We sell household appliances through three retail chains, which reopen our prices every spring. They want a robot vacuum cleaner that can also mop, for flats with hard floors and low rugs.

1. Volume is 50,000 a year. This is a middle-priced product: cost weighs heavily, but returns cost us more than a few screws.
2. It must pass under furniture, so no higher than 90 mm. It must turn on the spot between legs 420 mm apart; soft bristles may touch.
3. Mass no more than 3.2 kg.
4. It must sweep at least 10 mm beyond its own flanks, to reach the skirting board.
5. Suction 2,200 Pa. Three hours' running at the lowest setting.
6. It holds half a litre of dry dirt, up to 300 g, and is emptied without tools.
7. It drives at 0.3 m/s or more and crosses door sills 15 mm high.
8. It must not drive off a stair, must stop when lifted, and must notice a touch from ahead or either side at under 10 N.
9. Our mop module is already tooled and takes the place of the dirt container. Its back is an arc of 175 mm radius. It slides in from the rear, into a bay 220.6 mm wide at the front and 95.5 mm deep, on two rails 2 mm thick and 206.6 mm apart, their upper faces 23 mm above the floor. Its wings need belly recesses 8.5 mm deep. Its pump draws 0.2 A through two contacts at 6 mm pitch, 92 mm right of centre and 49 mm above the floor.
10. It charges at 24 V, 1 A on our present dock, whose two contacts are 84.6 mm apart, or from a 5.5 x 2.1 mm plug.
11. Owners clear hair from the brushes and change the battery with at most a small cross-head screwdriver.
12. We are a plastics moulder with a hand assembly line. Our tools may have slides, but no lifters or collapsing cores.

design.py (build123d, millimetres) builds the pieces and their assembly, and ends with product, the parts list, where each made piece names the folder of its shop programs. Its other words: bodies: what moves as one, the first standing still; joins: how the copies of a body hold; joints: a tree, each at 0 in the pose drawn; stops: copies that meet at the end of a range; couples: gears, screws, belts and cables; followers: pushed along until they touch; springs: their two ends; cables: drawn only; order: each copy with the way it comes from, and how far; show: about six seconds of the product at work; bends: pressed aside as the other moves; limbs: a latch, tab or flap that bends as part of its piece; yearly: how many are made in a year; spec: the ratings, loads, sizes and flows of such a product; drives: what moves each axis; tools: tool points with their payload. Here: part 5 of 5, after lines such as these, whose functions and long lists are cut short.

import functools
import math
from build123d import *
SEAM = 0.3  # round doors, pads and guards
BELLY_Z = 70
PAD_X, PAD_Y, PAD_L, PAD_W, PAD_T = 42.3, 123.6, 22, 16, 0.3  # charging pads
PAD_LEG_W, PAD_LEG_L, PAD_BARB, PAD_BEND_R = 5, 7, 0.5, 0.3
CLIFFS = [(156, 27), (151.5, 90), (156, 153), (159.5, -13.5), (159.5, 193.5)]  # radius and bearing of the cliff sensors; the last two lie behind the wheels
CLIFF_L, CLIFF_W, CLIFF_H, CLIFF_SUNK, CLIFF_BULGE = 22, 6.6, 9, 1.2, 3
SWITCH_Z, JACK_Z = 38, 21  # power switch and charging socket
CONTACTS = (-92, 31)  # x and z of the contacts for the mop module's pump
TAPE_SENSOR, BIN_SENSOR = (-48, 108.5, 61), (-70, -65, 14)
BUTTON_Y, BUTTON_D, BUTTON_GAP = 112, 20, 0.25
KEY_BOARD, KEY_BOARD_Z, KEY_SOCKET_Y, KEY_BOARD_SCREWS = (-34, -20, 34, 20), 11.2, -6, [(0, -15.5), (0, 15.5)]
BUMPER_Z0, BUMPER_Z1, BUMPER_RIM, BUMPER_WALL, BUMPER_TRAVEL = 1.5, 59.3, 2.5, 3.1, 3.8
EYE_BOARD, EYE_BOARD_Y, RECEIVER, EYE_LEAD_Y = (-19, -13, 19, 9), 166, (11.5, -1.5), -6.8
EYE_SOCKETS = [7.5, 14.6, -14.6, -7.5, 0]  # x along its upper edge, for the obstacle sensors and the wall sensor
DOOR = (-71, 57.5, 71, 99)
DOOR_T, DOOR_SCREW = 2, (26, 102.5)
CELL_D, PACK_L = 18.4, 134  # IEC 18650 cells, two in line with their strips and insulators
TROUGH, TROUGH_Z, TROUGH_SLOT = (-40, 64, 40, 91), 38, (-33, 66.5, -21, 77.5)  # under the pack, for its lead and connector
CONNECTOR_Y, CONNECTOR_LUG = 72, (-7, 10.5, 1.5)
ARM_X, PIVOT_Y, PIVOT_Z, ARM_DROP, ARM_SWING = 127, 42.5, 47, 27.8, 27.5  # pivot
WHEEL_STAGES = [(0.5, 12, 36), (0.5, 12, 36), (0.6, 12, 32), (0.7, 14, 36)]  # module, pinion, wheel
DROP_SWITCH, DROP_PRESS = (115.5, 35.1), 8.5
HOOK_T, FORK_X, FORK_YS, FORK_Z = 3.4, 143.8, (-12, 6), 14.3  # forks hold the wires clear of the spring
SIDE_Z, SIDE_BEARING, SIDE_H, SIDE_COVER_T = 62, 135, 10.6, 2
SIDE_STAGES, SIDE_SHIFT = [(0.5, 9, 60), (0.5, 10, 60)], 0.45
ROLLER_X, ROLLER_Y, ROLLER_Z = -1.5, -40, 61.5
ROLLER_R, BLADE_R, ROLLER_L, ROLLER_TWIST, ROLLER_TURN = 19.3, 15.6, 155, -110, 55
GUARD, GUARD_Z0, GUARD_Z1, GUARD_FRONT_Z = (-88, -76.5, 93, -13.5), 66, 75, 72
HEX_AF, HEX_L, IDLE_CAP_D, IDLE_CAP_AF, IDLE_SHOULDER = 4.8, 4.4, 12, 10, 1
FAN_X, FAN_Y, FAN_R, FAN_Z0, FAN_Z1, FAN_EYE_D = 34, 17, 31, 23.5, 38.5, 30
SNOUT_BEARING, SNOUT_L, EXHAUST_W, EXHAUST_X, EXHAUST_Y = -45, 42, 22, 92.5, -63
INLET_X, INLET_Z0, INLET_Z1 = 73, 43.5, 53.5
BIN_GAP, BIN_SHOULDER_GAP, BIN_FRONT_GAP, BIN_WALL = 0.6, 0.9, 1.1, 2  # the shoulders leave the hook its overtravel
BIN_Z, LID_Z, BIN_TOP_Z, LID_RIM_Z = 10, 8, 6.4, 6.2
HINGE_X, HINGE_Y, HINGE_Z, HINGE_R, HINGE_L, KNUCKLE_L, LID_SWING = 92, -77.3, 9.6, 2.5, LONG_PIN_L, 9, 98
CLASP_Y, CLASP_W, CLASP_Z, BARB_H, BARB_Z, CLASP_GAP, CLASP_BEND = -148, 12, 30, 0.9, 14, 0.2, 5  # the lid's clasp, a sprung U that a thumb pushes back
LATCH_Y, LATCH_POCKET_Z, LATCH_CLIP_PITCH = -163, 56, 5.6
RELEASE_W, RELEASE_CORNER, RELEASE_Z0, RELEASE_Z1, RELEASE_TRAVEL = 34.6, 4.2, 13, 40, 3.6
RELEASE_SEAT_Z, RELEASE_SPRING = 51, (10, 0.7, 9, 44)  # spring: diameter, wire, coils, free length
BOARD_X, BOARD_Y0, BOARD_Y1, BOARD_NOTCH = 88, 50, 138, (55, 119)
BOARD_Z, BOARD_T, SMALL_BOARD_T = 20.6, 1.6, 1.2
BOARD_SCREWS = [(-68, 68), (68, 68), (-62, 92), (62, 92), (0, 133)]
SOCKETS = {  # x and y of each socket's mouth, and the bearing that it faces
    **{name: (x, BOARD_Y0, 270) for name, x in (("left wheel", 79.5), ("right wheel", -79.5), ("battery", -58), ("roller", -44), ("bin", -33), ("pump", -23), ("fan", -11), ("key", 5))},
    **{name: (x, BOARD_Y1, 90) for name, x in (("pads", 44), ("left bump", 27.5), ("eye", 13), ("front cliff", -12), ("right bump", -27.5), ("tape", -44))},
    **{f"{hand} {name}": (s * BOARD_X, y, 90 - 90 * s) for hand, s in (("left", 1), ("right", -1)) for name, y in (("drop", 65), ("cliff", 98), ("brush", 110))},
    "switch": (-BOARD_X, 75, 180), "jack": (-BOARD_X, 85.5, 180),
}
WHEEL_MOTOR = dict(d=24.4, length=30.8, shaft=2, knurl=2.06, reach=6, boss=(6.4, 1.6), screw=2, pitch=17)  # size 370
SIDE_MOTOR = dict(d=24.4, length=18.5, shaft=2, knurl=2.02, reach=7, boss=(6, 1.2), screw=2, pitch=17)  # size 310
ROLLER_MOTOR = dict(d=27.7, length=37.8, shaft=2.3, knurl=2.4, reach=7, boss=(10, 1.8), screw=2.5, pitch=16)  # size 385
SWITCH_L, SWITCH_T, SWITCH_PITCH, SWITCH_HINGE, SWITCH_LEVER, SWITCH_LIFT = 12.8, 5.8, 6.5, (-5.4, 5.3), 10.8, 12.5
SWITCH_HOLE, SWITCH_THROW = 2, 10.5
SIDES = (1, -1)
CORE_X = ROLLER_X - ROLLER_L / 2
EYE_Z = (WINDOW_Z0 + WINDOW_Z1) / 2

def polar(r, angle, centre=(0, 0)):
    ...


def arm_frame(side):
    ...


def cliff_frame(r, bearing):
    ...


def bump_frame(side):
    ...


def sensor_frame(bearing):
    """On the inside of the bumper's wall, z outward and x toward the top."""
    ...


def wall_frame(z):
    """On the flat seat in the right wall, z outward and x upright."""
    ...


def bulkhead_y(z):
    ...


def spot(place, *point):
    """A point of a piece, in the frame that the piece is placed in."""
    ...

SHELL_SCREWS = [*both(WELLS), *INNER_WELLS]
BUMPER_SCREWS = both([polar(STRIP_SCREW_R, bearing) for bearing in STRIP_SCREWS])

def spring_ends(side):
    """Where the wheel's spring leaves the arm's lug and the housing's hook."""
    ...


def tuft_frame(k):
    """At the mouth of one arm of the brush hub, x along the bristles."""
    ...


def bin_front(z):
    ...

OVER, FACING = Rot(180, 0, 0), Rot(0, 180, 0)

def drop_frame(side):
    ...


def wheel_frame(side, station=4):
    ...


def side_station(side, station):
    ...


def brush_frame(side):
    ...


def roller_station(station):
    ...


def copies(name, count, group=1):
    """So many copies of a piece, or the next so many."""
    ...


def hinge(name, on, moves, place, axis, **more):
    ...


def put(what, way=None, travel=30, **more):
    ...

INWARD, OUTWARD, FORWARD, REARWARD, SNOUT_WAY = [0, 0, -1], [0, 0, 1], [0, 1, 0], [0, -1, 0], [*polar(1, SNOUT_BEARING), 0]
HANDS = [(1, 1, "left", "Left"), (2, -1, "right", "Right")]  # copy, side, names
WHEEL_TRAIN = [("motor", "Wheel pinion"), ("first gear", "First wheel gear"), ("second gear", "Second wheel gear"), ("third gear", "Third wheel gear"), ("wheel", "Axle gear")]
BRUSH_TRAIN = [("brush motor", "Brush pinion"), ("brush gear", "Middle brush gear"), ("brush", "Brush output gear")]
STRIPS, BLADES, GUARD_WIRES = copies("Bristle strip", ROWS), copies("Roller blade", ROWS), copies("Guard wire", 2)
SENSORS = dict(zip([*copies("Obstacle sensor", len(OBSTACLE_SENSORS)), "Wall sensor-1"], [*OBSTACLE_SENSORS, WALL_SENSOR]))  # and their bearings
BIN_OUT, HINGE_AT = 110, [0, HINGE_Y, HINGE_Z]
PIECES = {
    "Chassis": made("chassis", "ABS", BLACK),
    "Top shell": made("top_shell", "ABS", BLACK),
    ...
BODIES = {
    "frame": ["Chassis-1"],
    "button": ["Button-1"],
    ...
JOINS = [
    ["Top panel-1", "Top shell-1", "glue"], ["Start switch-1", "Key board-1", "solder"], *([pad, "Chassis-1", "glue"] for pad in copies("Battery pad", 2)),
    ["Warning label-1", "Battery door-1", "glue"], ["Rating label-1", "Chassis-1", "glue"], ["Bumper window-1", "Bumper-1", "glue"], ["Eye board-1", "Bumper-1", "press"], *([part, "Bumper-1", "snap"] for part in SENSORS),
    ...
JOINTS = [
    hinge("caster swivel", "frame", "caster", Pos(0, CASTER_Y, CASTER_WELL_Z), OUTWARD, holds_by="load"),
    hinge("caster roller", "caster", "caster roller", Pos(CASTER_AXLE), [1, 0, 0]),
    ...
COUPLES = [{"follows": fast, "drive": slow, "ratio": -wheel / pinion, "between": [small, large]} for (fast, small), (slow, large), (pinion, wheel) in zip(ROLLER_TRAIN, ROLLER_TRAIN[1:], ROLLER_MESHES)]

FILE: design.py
FOLLOWERS = [{"joint": "start switch", "between": ["Start switch plunger-1", "Button-1"], "toward": -1}]
STOPS = [{"joint": "release", "at": 0, "between": ["Release washer-1", "Dust bin-1"]}, {"joint": "release", "at": RELEASE_TRAVEL, "between": ["Bin release-1", "Dust bin-1"]}]
STOPS += [{"joint": "bumper", "at": 0, "between": ["Bumper strip-1", "Chassis-1"]}, {"joint": "bumper", "at": BUMPER_TRAVEL, "between": ["Bumper-1", "Chassis-1"]}]
STOPS += [{"joint": "lid", "at": LID_SWING, "between": ["Bin lid-1", "Dust bin-1"]}]
LIMBS = [{"name": "flap", "of": "Bin flap-1", "box": [[-INLET_X - 2, INLET_Z0 - 0.5, -1], [INLET_X + 2, INLET_Z1 + 3, 2]], "at": [0, bin_front(INLET_Z0) - BIN_WALL - 0.25, INLET_Z0 - 0.5], "axis": [1, 0, 0], "range": [0, 60]}]
LIMBS += [{"name": "clasp", "of": "Bin lid-1", "box": [[-CLASP_W / 2 - 0.2, CLASP_Y - 2.2, BIN_TOP_Z - 1], [CLASP_W / 2 + 0.2, CLASP_Y + BARB_H + 0.1, CLASP_Z - 3]], "at": [0, CLASP_Y - 0.9, CLASP_Z - 3], "axis": [-1, 0, 0], "range": [0, CLASP_BEND]}]
SPRINGS = [{"copy": "Release spring-1", "from": ["release", [0, LATCH_Y, RELEASE_Z0 + 2]], "to": ["bin", [0, LATCH_Y, RELEASE_SEAT_Z - BIN_WALL]]}]
DRIVES = [  # each peak is what the motor gives at its driver's current limit
    {"joint": "roller", "by": ["Roller motor-1", "Roller motor rotor-1"], "rated": 0.05, "peak": 0.13, "speed": 7500},
    {"joint": "fan", "by": ["Blower-1", "Blower impeller-1"], "rated": 0.012, "peak": 0.02, "speed": 132000},
]
SIDE_STEPS = []

for n, s, hand, Hand in HANDS:
    arm, cover, housing, outboard, inboard = f"{Hand} wheel arm-1", f"{Hand} arm cover-1", f"{Hand} wheel housing-1", [s, 0, 0], [-s, 0, 0]
    pins, tufts = [*copies("Wheel gear pin", 2, n), f"Third gear pin-{n}"], copies("Bristle tuft", 3, n)
    BODIES |= {
        f"{hand} arm": [arm, cover, f"Wheel motor-{n}", f"Axle bush-{n}", *pins, *copies("Wheel motor screw", 2, n), *copies("Arm cover screw", 2, n)],
        **{f"{hand} {name}": [f"{gear}-{n}"] for name, gear in WHEEL_TRAIN + BRUSH_TRAIN},
        f"{hand} bump lever": [f"Bump switch lever-{n}"],
        f"{hand} drop lever": [f"Drop switch lever-{n}"],
    }
    BODIES[f"{hand} motor"] += [f"Wheel motor rotor-{n}"]
    BODIES[f"{hand} wheel"] += [f"Axle-{n}", f"Wheel hub-{n}", f"Tyre-{n}", f"Wheel screw-{n}"]
    BODIES[f"{hand} brush motor"] += [f"Brush motor rotor-{n}"]
    BODIES[f"{hand} brush"] += [f"Brush hub-{n}", f"Brush screw-{n}", *tufts]
    JOINS += [
        *([part, arm, "press"] for part in (*pins, f"Axle bush-{n}")), [f"Wheel pinion-{n}", f"Wheel motor rotor-{n}", "press"], [f"Axle gear-{n}", f"Axle-{n}", "press"], [f"Tyre-{n}", f"Wheel hub-{n}", "press"], [f"Pivot pin-{n}", housing, "press"],
        [f"Brush pinion-{n}", f"Brush motor rotor-{n}", "press"], [f"Brush gear pin-{n}", f"{Hand} brush cover-1", "press"], *([tuft_copy, f"Brush hub-{n}", "glue"] for tuft_copy in tufts),
    ]
    JOINTS += [
        hinge(f"{hand} suspension", "frame", f"{hand} arm", arm_frame(s), [1, 0, 0], range=[0, ARM_SWING]),
        *(hinge(f"{hand} {name}", f"{hand} arm", f"{hand} {name}", wheel_frame(s, k), [1, 0, 0]) for k, (name, _) in enumerate(WHEEL_TRAIN)),
        *(hinge(f"{hand} {name}", "frame", f"{hand} {name}", side_station(s, k), [0, 0, s]) for k, (name, _) in enumerate(BRUSH_TRAIN)),
        hinge(f"{hand} bump switch", "frame", f"{hand} bump lever", bump_frame(s) * Pos(*SWITCH_HINGE, SWITCH_T / 2), [0, 0, -s], range=[0, SWITCH_THROW]),
        hinge(f"{hand} drop switch", "frame", f"{hand} drop lever", drop_frame(s) * Pos(*SWITCH_HINGE, SWITCH_T / 2), [0, 0, -s], range=[-DROP_PRESS, SWITCH_THROW - DROP_PRESS]),
    ]
    for train, stages in ((WHEEL_TRAIN, WHEEL_STAGES), (BRUSH_TRAIN, SIDE_STAGES)):
        COUPLES += [{"follows": f"{hand} {fast}", "drive": f"{hand} {slow}", "ratio": -wheel / pinion, "between": [f"{small}-{n}", f"{large}-{n}"]} for (fast, small), (slow, large), (_, pinion, wheel) in zip(train, train[1:], stages)]
    FOLLOWERS += [{"joint": f"{hand} bump switch", "between": [f"Bump switch lever-{n}", "Bumper-1"], "toward": -1}, {"joint": f"{hand} drop switch", "between": [f"Drop switch lever-{n}", arm], "toward": -1}]
    STOPS += [{"joint": f"{hand} suspension", "at": end, "between": [arm, housing]} for end in (0, ARM_SWING)]
    SPRINGS += [{"copy": f"Wheel spring-{n}", "from": [f"{hand} arm", spring_ends(s)[0]], "to": ["frame", spring_ends(s)[1]]}]
    DRIVES += [
        {"joint": f"{hand} wheel", "by": [f"Wheel motor-{n}", f"Wheel motor rotor-{n}"], "rated": 0.1, "peak": 0.35, "speed": 580},
        {"joint": f"{hand} brush", "by": [f"Brush motor-{n}", f"Brush motor rotor-{n}"], "rated": 0.025, "peak": 0.1, "speed": 900},
    ]
    SIDE_STEPS += [
        {"group": f"{hand} wheel", "steps": [put(f"Wheel hub-{n}"), put(f"Tyre-{n}", outboard, 20)]},
        {"group": f"{hand} wheel drive", "steps": [
            put(arm), put(f"Axle bush-{n}", outboard, 12), put(pins, outboard, 20), put([f"Wheel motor-{n}", f"Wheel motor rotor-{n}"], inboard, 35), put(copies("Wheel motor screw", 2, n), outboard, 15),
            *(put(f"{gear}-{n}", outboard, 20) for _, gear in WHEEL_TRAIN[:4]), put(f"Axle-{n}", outboard, 32), put(f"Axle gear-{n}", outboard, 15), put(cover, outboard, 15), put(copies("Arm cover screw", 2, n), outboard, 20),
            put(f"@{hand} wheel", inboard, 30), put(f"Wheel screw-{n}", inboard, 15)]},
        {"group": f"{hand} wheel module", "steps": [
            put(housing), put(f"@{hand} wheel drive", OUTWARD, 50, turn={"at": [0, PIVOT_Y, PIVOT_Z], "axis": [1, 0, 0], "angle": ARM_SWING - 1}), put(f"Pivot pin-{n}", outboard, 12), put(f"Wheel spring-{n}", INWARD, 15),
            put([f"Drop switch-{n}", f"Drop switch lever-{n}"], INWARD, 15), put(f"Drop switch screw-{n}", INWARD, 15)]},
        put(f"@{hand} wheel module", INWARD, 100), put(copies("Housing screw", 3, n), INWARD, 50),
        {"group": f"{hand} brush motor", "steps": [put(f"{Hand} brush cover-1"), put([f"Brush motor-{n}", f"Brush motor rotor-{n}"], INWARD, 12), put(copies("Brush motor screw", 2, n), OUTWARD, 10), put([f"Brush pinion-{n}", f"Brush gear pin-{n}"], OUTWARD, 10)]},
        {"group": f"{hand} brush drive", "steps": [put(f"{Hand} brush case-1"), put(f"Brush output gear-{n}", INWARD, 22), put(f"Middle brush gear-{n}", INWARD, 15), put(f"@{hand} brush motor", INWARD, 15), put(f"Brush cover screw-{n}", INWARD, 15)]},
        put(f"@{hand} brush drive", INWARD, 70), put(copies("Brush case screw", 2, n), INWARD, 55),
        {"group": f"{hand} brush", "steps": [put(f"Brush hub-{n}"), *(put(name, list((brush_frame(s) * tuft_frame(k)).x_axis.direction), 10) for k, name in enumerate(tufts))]},
    ]

ORDER = [
    put("Chassis-1"), put([*copies("Charging pad", 2), "Rating label-1"], OUTWARD, 12),
    put(copies("Cliff window", len(CLIFFS)), INWARD, 65), put(copies("Cliff sensor", len(CLIFFS)), INWARD, 65),
    {"group": "caster roller", "steps": [put("Caster roller-1"), put("Caster pin-1", [1, 0, 0], 30)]},
    {"group": "caster", "steps": [put("Caster body-1"), put("Caster stem-1", OUTWARD, 45), put("@caster roller", OUTWARD, 25)]},
    put("@caster", OUTWARD, 45), put("Caster clip-1", [-1, 0, 0], 10),
    put("Mop contacts-1", REARWARD, 12), put(["Power switch-1", "Power switch rocker-1"], [-1, 0, 0], 20), put("Charging socket-1", [-1, 0, 0], 20),
    put([*copies("Hall sensor", 2), "Bumper spring-1"], INWARD, 60), put([*copies("Bump switch", 2), *copies("Bump switch lever", 2)], INWARD, 55),
    put([*copies("Hall sensor screw", 2), *copies("Bumper spring screw", 2), *copies("Bump switch screw", 2)], INWARD, 65),
    *SIDE_STEPS,
    {"group": "roller case", "steps": [put("Roller gear case-1"), put(copies("Roller gear pin", 2), [1, 0, 0], 15), put("Roller idler gear-1", [1, 0, 0], 15), put("First roller gear-1", [1, 0, 0], 15)]},
    {"group": "roller drive", "steps": [
        put("Roller gear cover-1"), put(["Bearing outer ring-1", "Bearing inner ring-1"], [1, 0, 0], 20), put("Roller output gear-1", [-1, 0, 0], 15), put(["Roller motor-1", "Roller motor rotor-1"], [1, 0, 0], 20),
        put(copies("Roller motor screw", 2), [-1, 0, 0], 10), put("Roller pinion-1", [-1, 0, 0], 10), put("@roller case", [-1, 0, 0], 15), put(copies("Roller case screw", 2), [1, 0, 0], 20)]},
    put("@roller drive", INWARD, 75), put(copies("Roller drive screw", 2), INWARD, 50),
    {"group": "exhaust duct", "steps": [put("Exhaust duct-1"), put("Exhaust duct lid-1", INWARD, 10)]},
    {"group": "blower", "steps": [put(["Blower-1", "Blower impeller-1"]), put(copies("Blower mount", 3), OUTWARD, 20), put("Duct boot-1", SNOUT_WAY, 10), put("@exhaust duct", SNOUT_WAY, 10)]},
    {"group": "inlet duct", "steps": [put("Inlet duct-1"), put("Inlet duct lid-1", INWARD, 10), put("Blower gasket-1", OUTWARD, 10)]},
    put("@blower", INWARD, 55), put(copies("Blower washer", 3), INWARD, 40), put(copies("Blower screw", 3), INWARD, 50), put(copies("Exhaust duct screw", 2), INWARD, 45),
    put("@inlet duct", INWARD, 25), put(copies("Inlet duct screw", 2), INWARD, 30), put(["Port gasket-1", "Inlet gasket-1"], REARWARD, 60),
    put("Battery connector-1", OUTWARD, 35), put(["Connector screw-1", *copies("Battery pad", 2)], OUTWARD, 40),
    put("Main board-1", INWARD, 20), put(copies("Main board screw", len(BOARD_SCREWS)), INWARD, 30),
    {"group": "bumper", "steps": [put("Bumper-1"), put("Bumper window-1", FORWARD, 35), put("Eye board-1", INWARD, 35), *(put(name, [*polar(-1, bearing), 0], 10) for name, bearing in SENSORS.items())]},
    put("@bumper", INWARD, 65), put("Bumper strip-1", OUTWARD, 20), put(copies("Strip screw", len(BUMPER_SCREWS)), OUTWARD, 20),  # every lead but the key board's is plugged in now
    {"group": "filter", "steps": [put("HEPA filter-1"), put("Filter seal-1", in_place="wound")]},
    {"group": "bin lid", "steps": [
        put("Bin lid-1"), put(["Bin magnet-1", "Lid gasket-1"], OUTWARD, 35), put("Well gasket-1", FORWARD, 10), put("Cover gasket-1", INWARD, 10),
        put("Mesh screen-1", INWARD, 35), put("Foam filter-1", INWARD, 35), put("@filter", INWARD, 30), put("Filter cover-1", INWARD, 20)]},
    {"group": "bin", "steps": [
        put("Dust bin-1"), put("Bin flap-1", path=[[0, -3, 0], [0, 0, -50]]), put("Release spring-1", INWARD, 45), put("Bin release-1", INWARD, 45), put("Release washer-1", OUTWARD, 20), put("Release screw-1", OUTWARD, 30),
        put("@bin lid", INWARD, 40), *(put(f"Lid pin-{n}", [s, 0, 0], 18) for n, s, _, _ in HANDS)]},
    put("@bin", REARWARD, BIN_OUT),
    {"group": "key board", "steps": [put("Key board-1"), put(["Start switch-1", "Start switch plunger-1"], INWARD, 10)]},
    {"group": "top", "steps": [put("Top shell-1"), put("Top panel-1", INWARD, 10), put("Button-1", OUTWARD, 20), put("@key board", OUTWARD, 20), put(copies("Key board screw", 2), OUTWARD, 20)]},
    put("@top", INWARD, 25), put(copies("Shell screw", len(SHELL_SCREWS)), OUTWARD, 65),
    put("Battery pack-1", OUTWARD, 25),
    put("Battery door-1", path=[[0, 2.5, 0.9], [0, 0, 15]], turn={"at": [0, DOOR[1], BELLY_Z], "axis": [1, 0, 0], "angle": 20}), put([*copies("Door screw", 2), "Warning label-1"], OUTWARD, 12),
    {"group": "idle cap", "steps": [put("Idle cap-1"), put("Roller bush-1", [1, 0, 0], 8)]},
    {"group": "roller", "steps": [
        put("Roller spindle-1"), put("Roller core-1", [1, 0, 0], ROLLER_L), put("Roller drive end-1", [-1, 0, 0], 10),  # the core comes moulded on its spindle
        *(put(row, [1, 0, 0], ROLLER_L, lead=360 * ROLLER_L / ROLLER_TWIST, at=[CORE_X, ROLLER_Y, ROLLER_Z]) for row in (BLADES, STRIPS)),
        put("Roller idle end-1", [1, 0, 0], 10), put("@idle cap", [1, 0, 0], 10), put("Roller pin-1", [1, 0, 0], 20)]},
    put("@roller", path=[[HEX_L + 0.3, 0, 0], [0, 0, 35]]),
    {"group": "ramp", "steps": [put("Guard ramp-1"), put(GUARD_WIRES, OUTWARD, 12)]},
    {"group": "guard", "steps": [put("Roller guard-1"), put("Guard lip-1", INWARD, 20), put("@ramp", INWARD, 20), put(copies("Guard screw", 4), OUTWARD, 12)]},
    put("@guard", path=[[0, -1.9, 0.6], [0, 0, 25]], turn={"at": [0, GUARD[3] + SEAM, BELLY_Z - 1], "axis": [-1, 0, 0], "angle": 16}),
    put(copies("Felt washer", 2), OUTWARD, 12), put("@left brush", OUTWARD, 15), put("@right brush", OUTWARD, 15), put(copies("Brush screw", 2), OUTWARD, 15),
]


def lead(d, colour, corners, body="frame"):
    """A cable on one body that runs straight from corner to corner, and rounds each at four diameters."""
    points = [Vector(*corner) for corner in corners]
    ways = [(b - a).normalized() for a, b in zip(points, points[1:])]
    through = [(points[0], ways[0])]
    for corner, before, after in zip(points[1:], ways, ways[1:]):
        setback = 4 * d * math.tan(math.radians(before.get_angle(after)) / 2)
        through += [(corner - before * setback, before), (corner + after * setback, after)]
    return {"d": d, "finish": f"{colour} plastic", "through": [[body, list(point), list(way)] for point, way in (*through, (points[-1], ways[-1]))]}


def shifted(point, by):
    return [a + b for a, b in zip(point, by)]


def wires(d, terminals, corners, out=None):
    """A red and a black wire, and a white one for the signals if there is a third terminal, along one way."""
    shifts = [0.8 * d * ((len(terminals) - 1) / 2 - k) for k in range(len(terminals))]
    return [lead(d, colour, [end, *([shifted(end, out)] if out else []), *(shifted(c, [by] * 3) for c in corners)]) for by, colour, end in zip(shifts, COLOURS, terminals)]


def plug(name, run, depth=2):
    """The last straight of a cable, into its socket on the main board."""
    x, y, bearing = SOCKETS[name]
    return [(*polar(run, bearing, (x, y)), PLUG_Z), (*polar(-depth, bearing, (x, y)), PLUG_Z)]


def flexing(sizes, body, terminals, way, loop, heading, name):
    """Wires from a moving body, side by side through a slack loop to their socket."""
    across = [(2.2 * (k - 1), 0, 0) for k in range(3)]
    return [{"d": d, "finish": f"{colour} plastic", "through": [[body, list(end), way], ["frame", shifted(loop, by), heading], ["frame", shifted(plug(name, 0)[1], by), [*polar(-1, SOCKETS[name][2]), 0]]]}
            for d, colour, end, by in zip(sizes, COLOURS, terminals, across)]


def sensor_lead(bearing, x, z):
    """From a sensor in the bumper, along its wall at this height, to its socket on the eye board."""
    start, y = spot(sensor_frame(bearing), 7, 0, -2.5), EYE_BOARD_Y + SMALL_BOARD_T + 1.5
    turn = math.degrees(math.atan2(y, x)) - bearing
    steps = math.ceil(abs(turn) / 10)
    along = [(*polar(math.hypot(*start[:2]), bearing + turn * k / steps), z) for k in range(steps)]
    return lead(1, "white", [start, *along, (x, y, z), (x, y, EYE_Z - EYE_BOARD[3] + 1.5)], "bumper")


def motor_terminals(place, motor):
    return [spot(place, s * motor["d"] * 0.33, 0, -motor["length"] - 2.8) for s in SIDES]


def switch_terminals(place):
    return [spot(place, x, -4.8, SWITCH_T / 2) for x in (-5.08, 0)]


# Electrics. Every cable ends in a keyed plug at a board's edge; the pack's lead has a connector of its own under the pack.
# Rails:  VBAT  14.4 V (12 to 16.8), 6 A at most: pack, with its protection and thermistor - fuse - power switch - drivers.
#               There is no stop button: the power switch cuts all drives, and the drop switches stop them when the robot is lifted.
#         VCHG  24 V 1 A, from the belly pads or the side socket, through diodes and past a damping capacitor to the charger, which gives 16.7 V 0.8 A to the pack
#               while the controller finds the thermistor between 0 and 45 C.
#         3V3   0.6 A, stepped down from VBAT or VCHG, so that the dock wakes a flat robot, and shut off under 11 V:
#               controller, gyroscope, sensors, encoders, key board and eye board.
# Loads:  wheel motors, limited to 0.5 A, which the gears bear: a DRV8870 bridge each, which also brakes them; 6 cores with their encoders ("wheel")
#         roller motor, cut off at 2 A, or after 10 s over 1 A, and by its own PTC: MOSFET, diode and shunt; 2 wires ("roller")
#         brush motors, cut off at 0.25 A: MOSFET, diode and shunt; 2 wires each ("brush")
#         blower, 2.5 A: its own driver; 4 cores with speed input and tacho ("fan")
#         pump of the mop module, 0.2 A, cut off at 0.3 A: PTC fuse, MOSFET, diode and shunt; 2 wires to the contacts in the bay ("pump")
#         lamps of the cliff sensors, 30 mA each, and of the obstacle sensors, 20 mA each: a series resistor each, and a MOSFET on each board
# Inputs: bump and drop switches, 2 wires each; cliff sensors, 4 cores each, the two of one side in one plug; Hall sensors for tape and bin, 3 cores each;
#         key board (button, lamp, Wi-Fi), 6 cores with a loop that lets the top stand 120 off; eye board (two infrared receivers), 7 cores: all to the controller.
#         Obstacle sensors, 3 cores each, and wall sensor, 4 cores: to the eye board, and from there by I2C.
COLOURS = ("red", "black", "white")
PLUG_Z, KEY_LEAD_Z = BOARD_Z - BOARD_T - 2.4, KEY_BOARD_Z - 1.4
PAD_LEG_X, PAD_LEG_Z = PAD_L / 2 + PAD_BEND_R + PAD_T / 2, BELLY_Z - PAD_LEG_L
CABLES = [
    *(lead(1.6, colour, [(-32, 87 + k * 1.8, BELLY_Z - DOOR_T - CELL_D), (-26, 87 + k * 1.8, TROUGH_Z + 6), (35 + k * 1.8, 87 + k * 1.8, TROUGH_Z + 6), (35 + k * 1.8, CONNECTOR_Y - 2.2 - k * 1.8, TROUGH_Z + 4), (12, CONNECTOR_Y - k * 3.96, TROUGH_Z + 4)])
      for colour, k in zip(COLOURS, (1, -1, 0))),
    *wires(1.6, [(-14, CONNECTOR_Y + y, TROUGH_Z + 4) for y in (3.96, 0, -3.96)], [(-24, CONNECTOR_Y, TROUGH_Z + 4), (-32, CONNECTOR_Y, 30), (-58, 36, 30), *plug("battery", 14, 7)]),
    *wires(1.4, [(FAN_X - 16.9, FAN_Y + y, 50) for y in (1.6, 0, -1.6)], [(-11, FAN_Y, 50), *plug("fan", 33)]),
    lead(1.8, "white", [(BIN_SENSOR[0] - 3, BIN_SENSOR[1] - 5.5, 11.2), (-84, BIN_SENSOR[1] - 5.5, 11.2), (-80, -52, 14), (-33, -20, 13), *plug("bin", 20)]),
    lead(1.8, "white", [(TAPE_SENSOR[0] - 5.5, TAPE_SENSOR[1], 56.5), (-53.5, TAPE_SENSOR[1], 33), (-44, 149, 33), *plug("tape", 11)]),
    lead(2, "white", [spot(cliff_frame(*CLIFFS[1]), 0, -0.5, -CLIFF_H - 4), (-4, 148.5, 40), *plug("front cliff", 12)]),
    *(lead(1.2, colour, [(KEY_BOARD[0] + 1.5, BUTTON_Y + KEY_SOCKET_Y + k, KEY_LEAD_Z), (-44 - k, BUTTON_Y + KEY_SOCKET_Y + k, KEY_LEAD_Z), (-44 - k, 20 - k, KEY_LEAD_Z),
                        *(shifted(corner, (k, 0, 0)) for corner in ((SOCKETS["key"][0], 20 - k, KEY_LEAD_Z), *plug("key", 10)))]) for colour, k in zip(COLOURS, (2, 0, -2))),
    *(sensor_lead(bearing, x, z) for bearing, x, z in zip(SENSORS.values(), EYE_SOCKETS, (7.9, 9, 9, 7.9, 6.8))),
    lead(1.2, "red", [(PAD_X + PAD_LEG_X, PAD_Y, PAD_LEG_Z), (50, PAD_Y, 31), (45, 148, 31), *((x + 1, y, z) for x, y, z in plug("pads", 10))]),
    lead(1.2, "black", [(PAD_LEG_X - PAD_X, PAD_Y, PAD_LEG_Z), (PAD_LEG_X - PAD_X, PAD_Y, 27), (43, PAD_Y, 27), (43, 148, 27), *((x - 1, y, z) for x, y, z in plug("pads", 10))]),
    *flexing((1, 1, 1.6), "bumper", [(x, EYE_BOARD_Y, EYE_Z - EYE_LEAD_Y) for x in (-3.8, -2.5, 1.3)], REARWARD, (6, 152, 24), [0.5, -0.6, -0.6], "eye"),
    *wires(1.3, motor_terminals(roller_station(0), ROLLER_MOTOR), plug("roller", 20), out=(8, 0, 0)),
    *wires(1.6, [spot(wall_frame(SWITCH_Z), x, 0, -16.2) for x in (5, 0)], [(1.8 - FORK_X, -39, 12.5), (1.8 - FORK_X, 14, 12.5), (-104, 30, 12.5), *plug("switch", 16, 7)], out=(9.5, 0, 0)),
    *wires(1.2, [spot(wall_frame(JACK_Z), x, 0, -15.7) for x in (2.5, -2.5)], [(-1.6 - FORK_X, -20, 11), (-1.6 - FORK_X, 17, 11), (-109, 34, 10.5), *plug("jack", 21)], out=(7, 0, 0)),
    *wires(1, [(CONTACTS[0] + x, bulkhead_y(CONTACTS[1]) + 7.6, CONTACTS[1]) for x in (3, -3)], [(-91, -60, 10), (-28, -22, 10), *plug("pump", 20)], out=(0, 8, 0)),
]
for n, s, hand, Hand in HANDS:
    CABLES += [
        *flexing((1.2, 1.2, 2), f"{hand} arm", [*motor_terminals(arm_frame(s), WHEEL_MOTOR), spot(arm_frame(s), 0, s * 9.2, -WHEEL_MOTOR["length"] - 7.5)], [-s, 0, 0], (s * 84.5, 38, 29), INWARD, f"{hand} wheel"),
        lead(2, "white", [spot(cliff_frame(*CLIFFS[1 - s]), 0, -1, -CLIFF_H - 4), (s * 133, 72, 36), *plug(f"{hand} cliff", 28)]),
        lead(2, "white", [spot(cliff_frame(*CLIFFS[2 + n]), 0, -1, -CLIFF_H - 4), (s * 143.7, -44, 38), (s * 143.7, -44, 9.5), (s * 143.7, 15.5, 9.5), (s * 106.5, 32, 9.5),
                          (s * 106.5, 95.5, 12.5), (s * 95, 95.5, PLUG_Z), (s * (BOARD_X - 2), 95.5, PLUG_Z)]),  # through the housing's forks, to the same plug
        *wires(1.2, motor_terminals(side_station(s, 0) * Pos(0, 0, SIDE_H + SIDE_COVER_T) * OVER, SIDE_MOTOR), [(s * 99, 110, 28), *plug(f"{hand} brush", 11)]),
        *wires(1, switch_terminals(drop_frame(s)), [(s * 98, 24, 18), *plug(f"{hand} drop", 10)], out=(0, -7, 0)),
        *wires(1, switch_terminals(bump_frame(s)), [*((s * x, y, 12) for x, y in (polar(151, 52), polar(153, 68))), *plug(f"{hand} bump", 12)], out=(-s * 5, -5, 0)),
    ]

product = {
    "name": "Robot vacuum cleaner",
    "yearly": 50000,
    "pieces": PIECES,
    "bodies": BODIES,
    "joins": JOINS,
    "joints": JOINTS,
    "stops": STOPS,
    "couples": COUPLES,
    "followers": FOLLOWERS,
    "limbs": LIMBS,
    "bends": [["Bumper spring-1", "Bumper-1"]],
    "springs": SPRINGS,
    "drives": DRIVES,
    "tools": [{"on": "Dust bin-1", "at": [0, -125, 50], "payload_kg": 0.3}],
    "cables": CABLES,
    "order": ORDER,
    "show": [
        {"move": {"left suspension": ARM_SWING, "right suspension": ARM_SWING}, "seconds": 0.8},
        {"move": {"left wheel": 540, "right wheel": 540, "caster roller": 1500, "left brush": 720, "right brush": 720, "roller": 2160, "fan": 7200, "flap": 45}, "seconds": 2.2, "steady": True},
        {"move": {"bumper": BUMPER_TRAVEL}, "seconds": 0.3},
        {"move": {"bumper": 0, "left wheel": 720, "right wheel": 360, "caster swivel": 90, "left brush": 1080, "right brush": 1080, "roller": 3240, "fan": 10800}, "seconds": 1.1, "steady": True},
        {"move": {"left suspension": 0, "right suspension": 0, "flap": 0, "release": RELEASE_TRAVEL}, "seconds": 0.7},
        {"move": {"bin": BIN_OUT}, "seconds": 1},
    ],
    "spec": {
        "grams": 2770, "volts": 14.4, "watts": 15, "run_hours": 3,  # the mean power at the lowest suction; some 55 W at the highest
        "flows": [{"of": "air", "bar": 0.022, "in": [ROLLER_X, -70, INLET_Z0 + 5], "out": [150, EXHAUST_Y, FAN_Z0 + 8], "open": {"flap": 45}, "bore": 6}],
    },
}
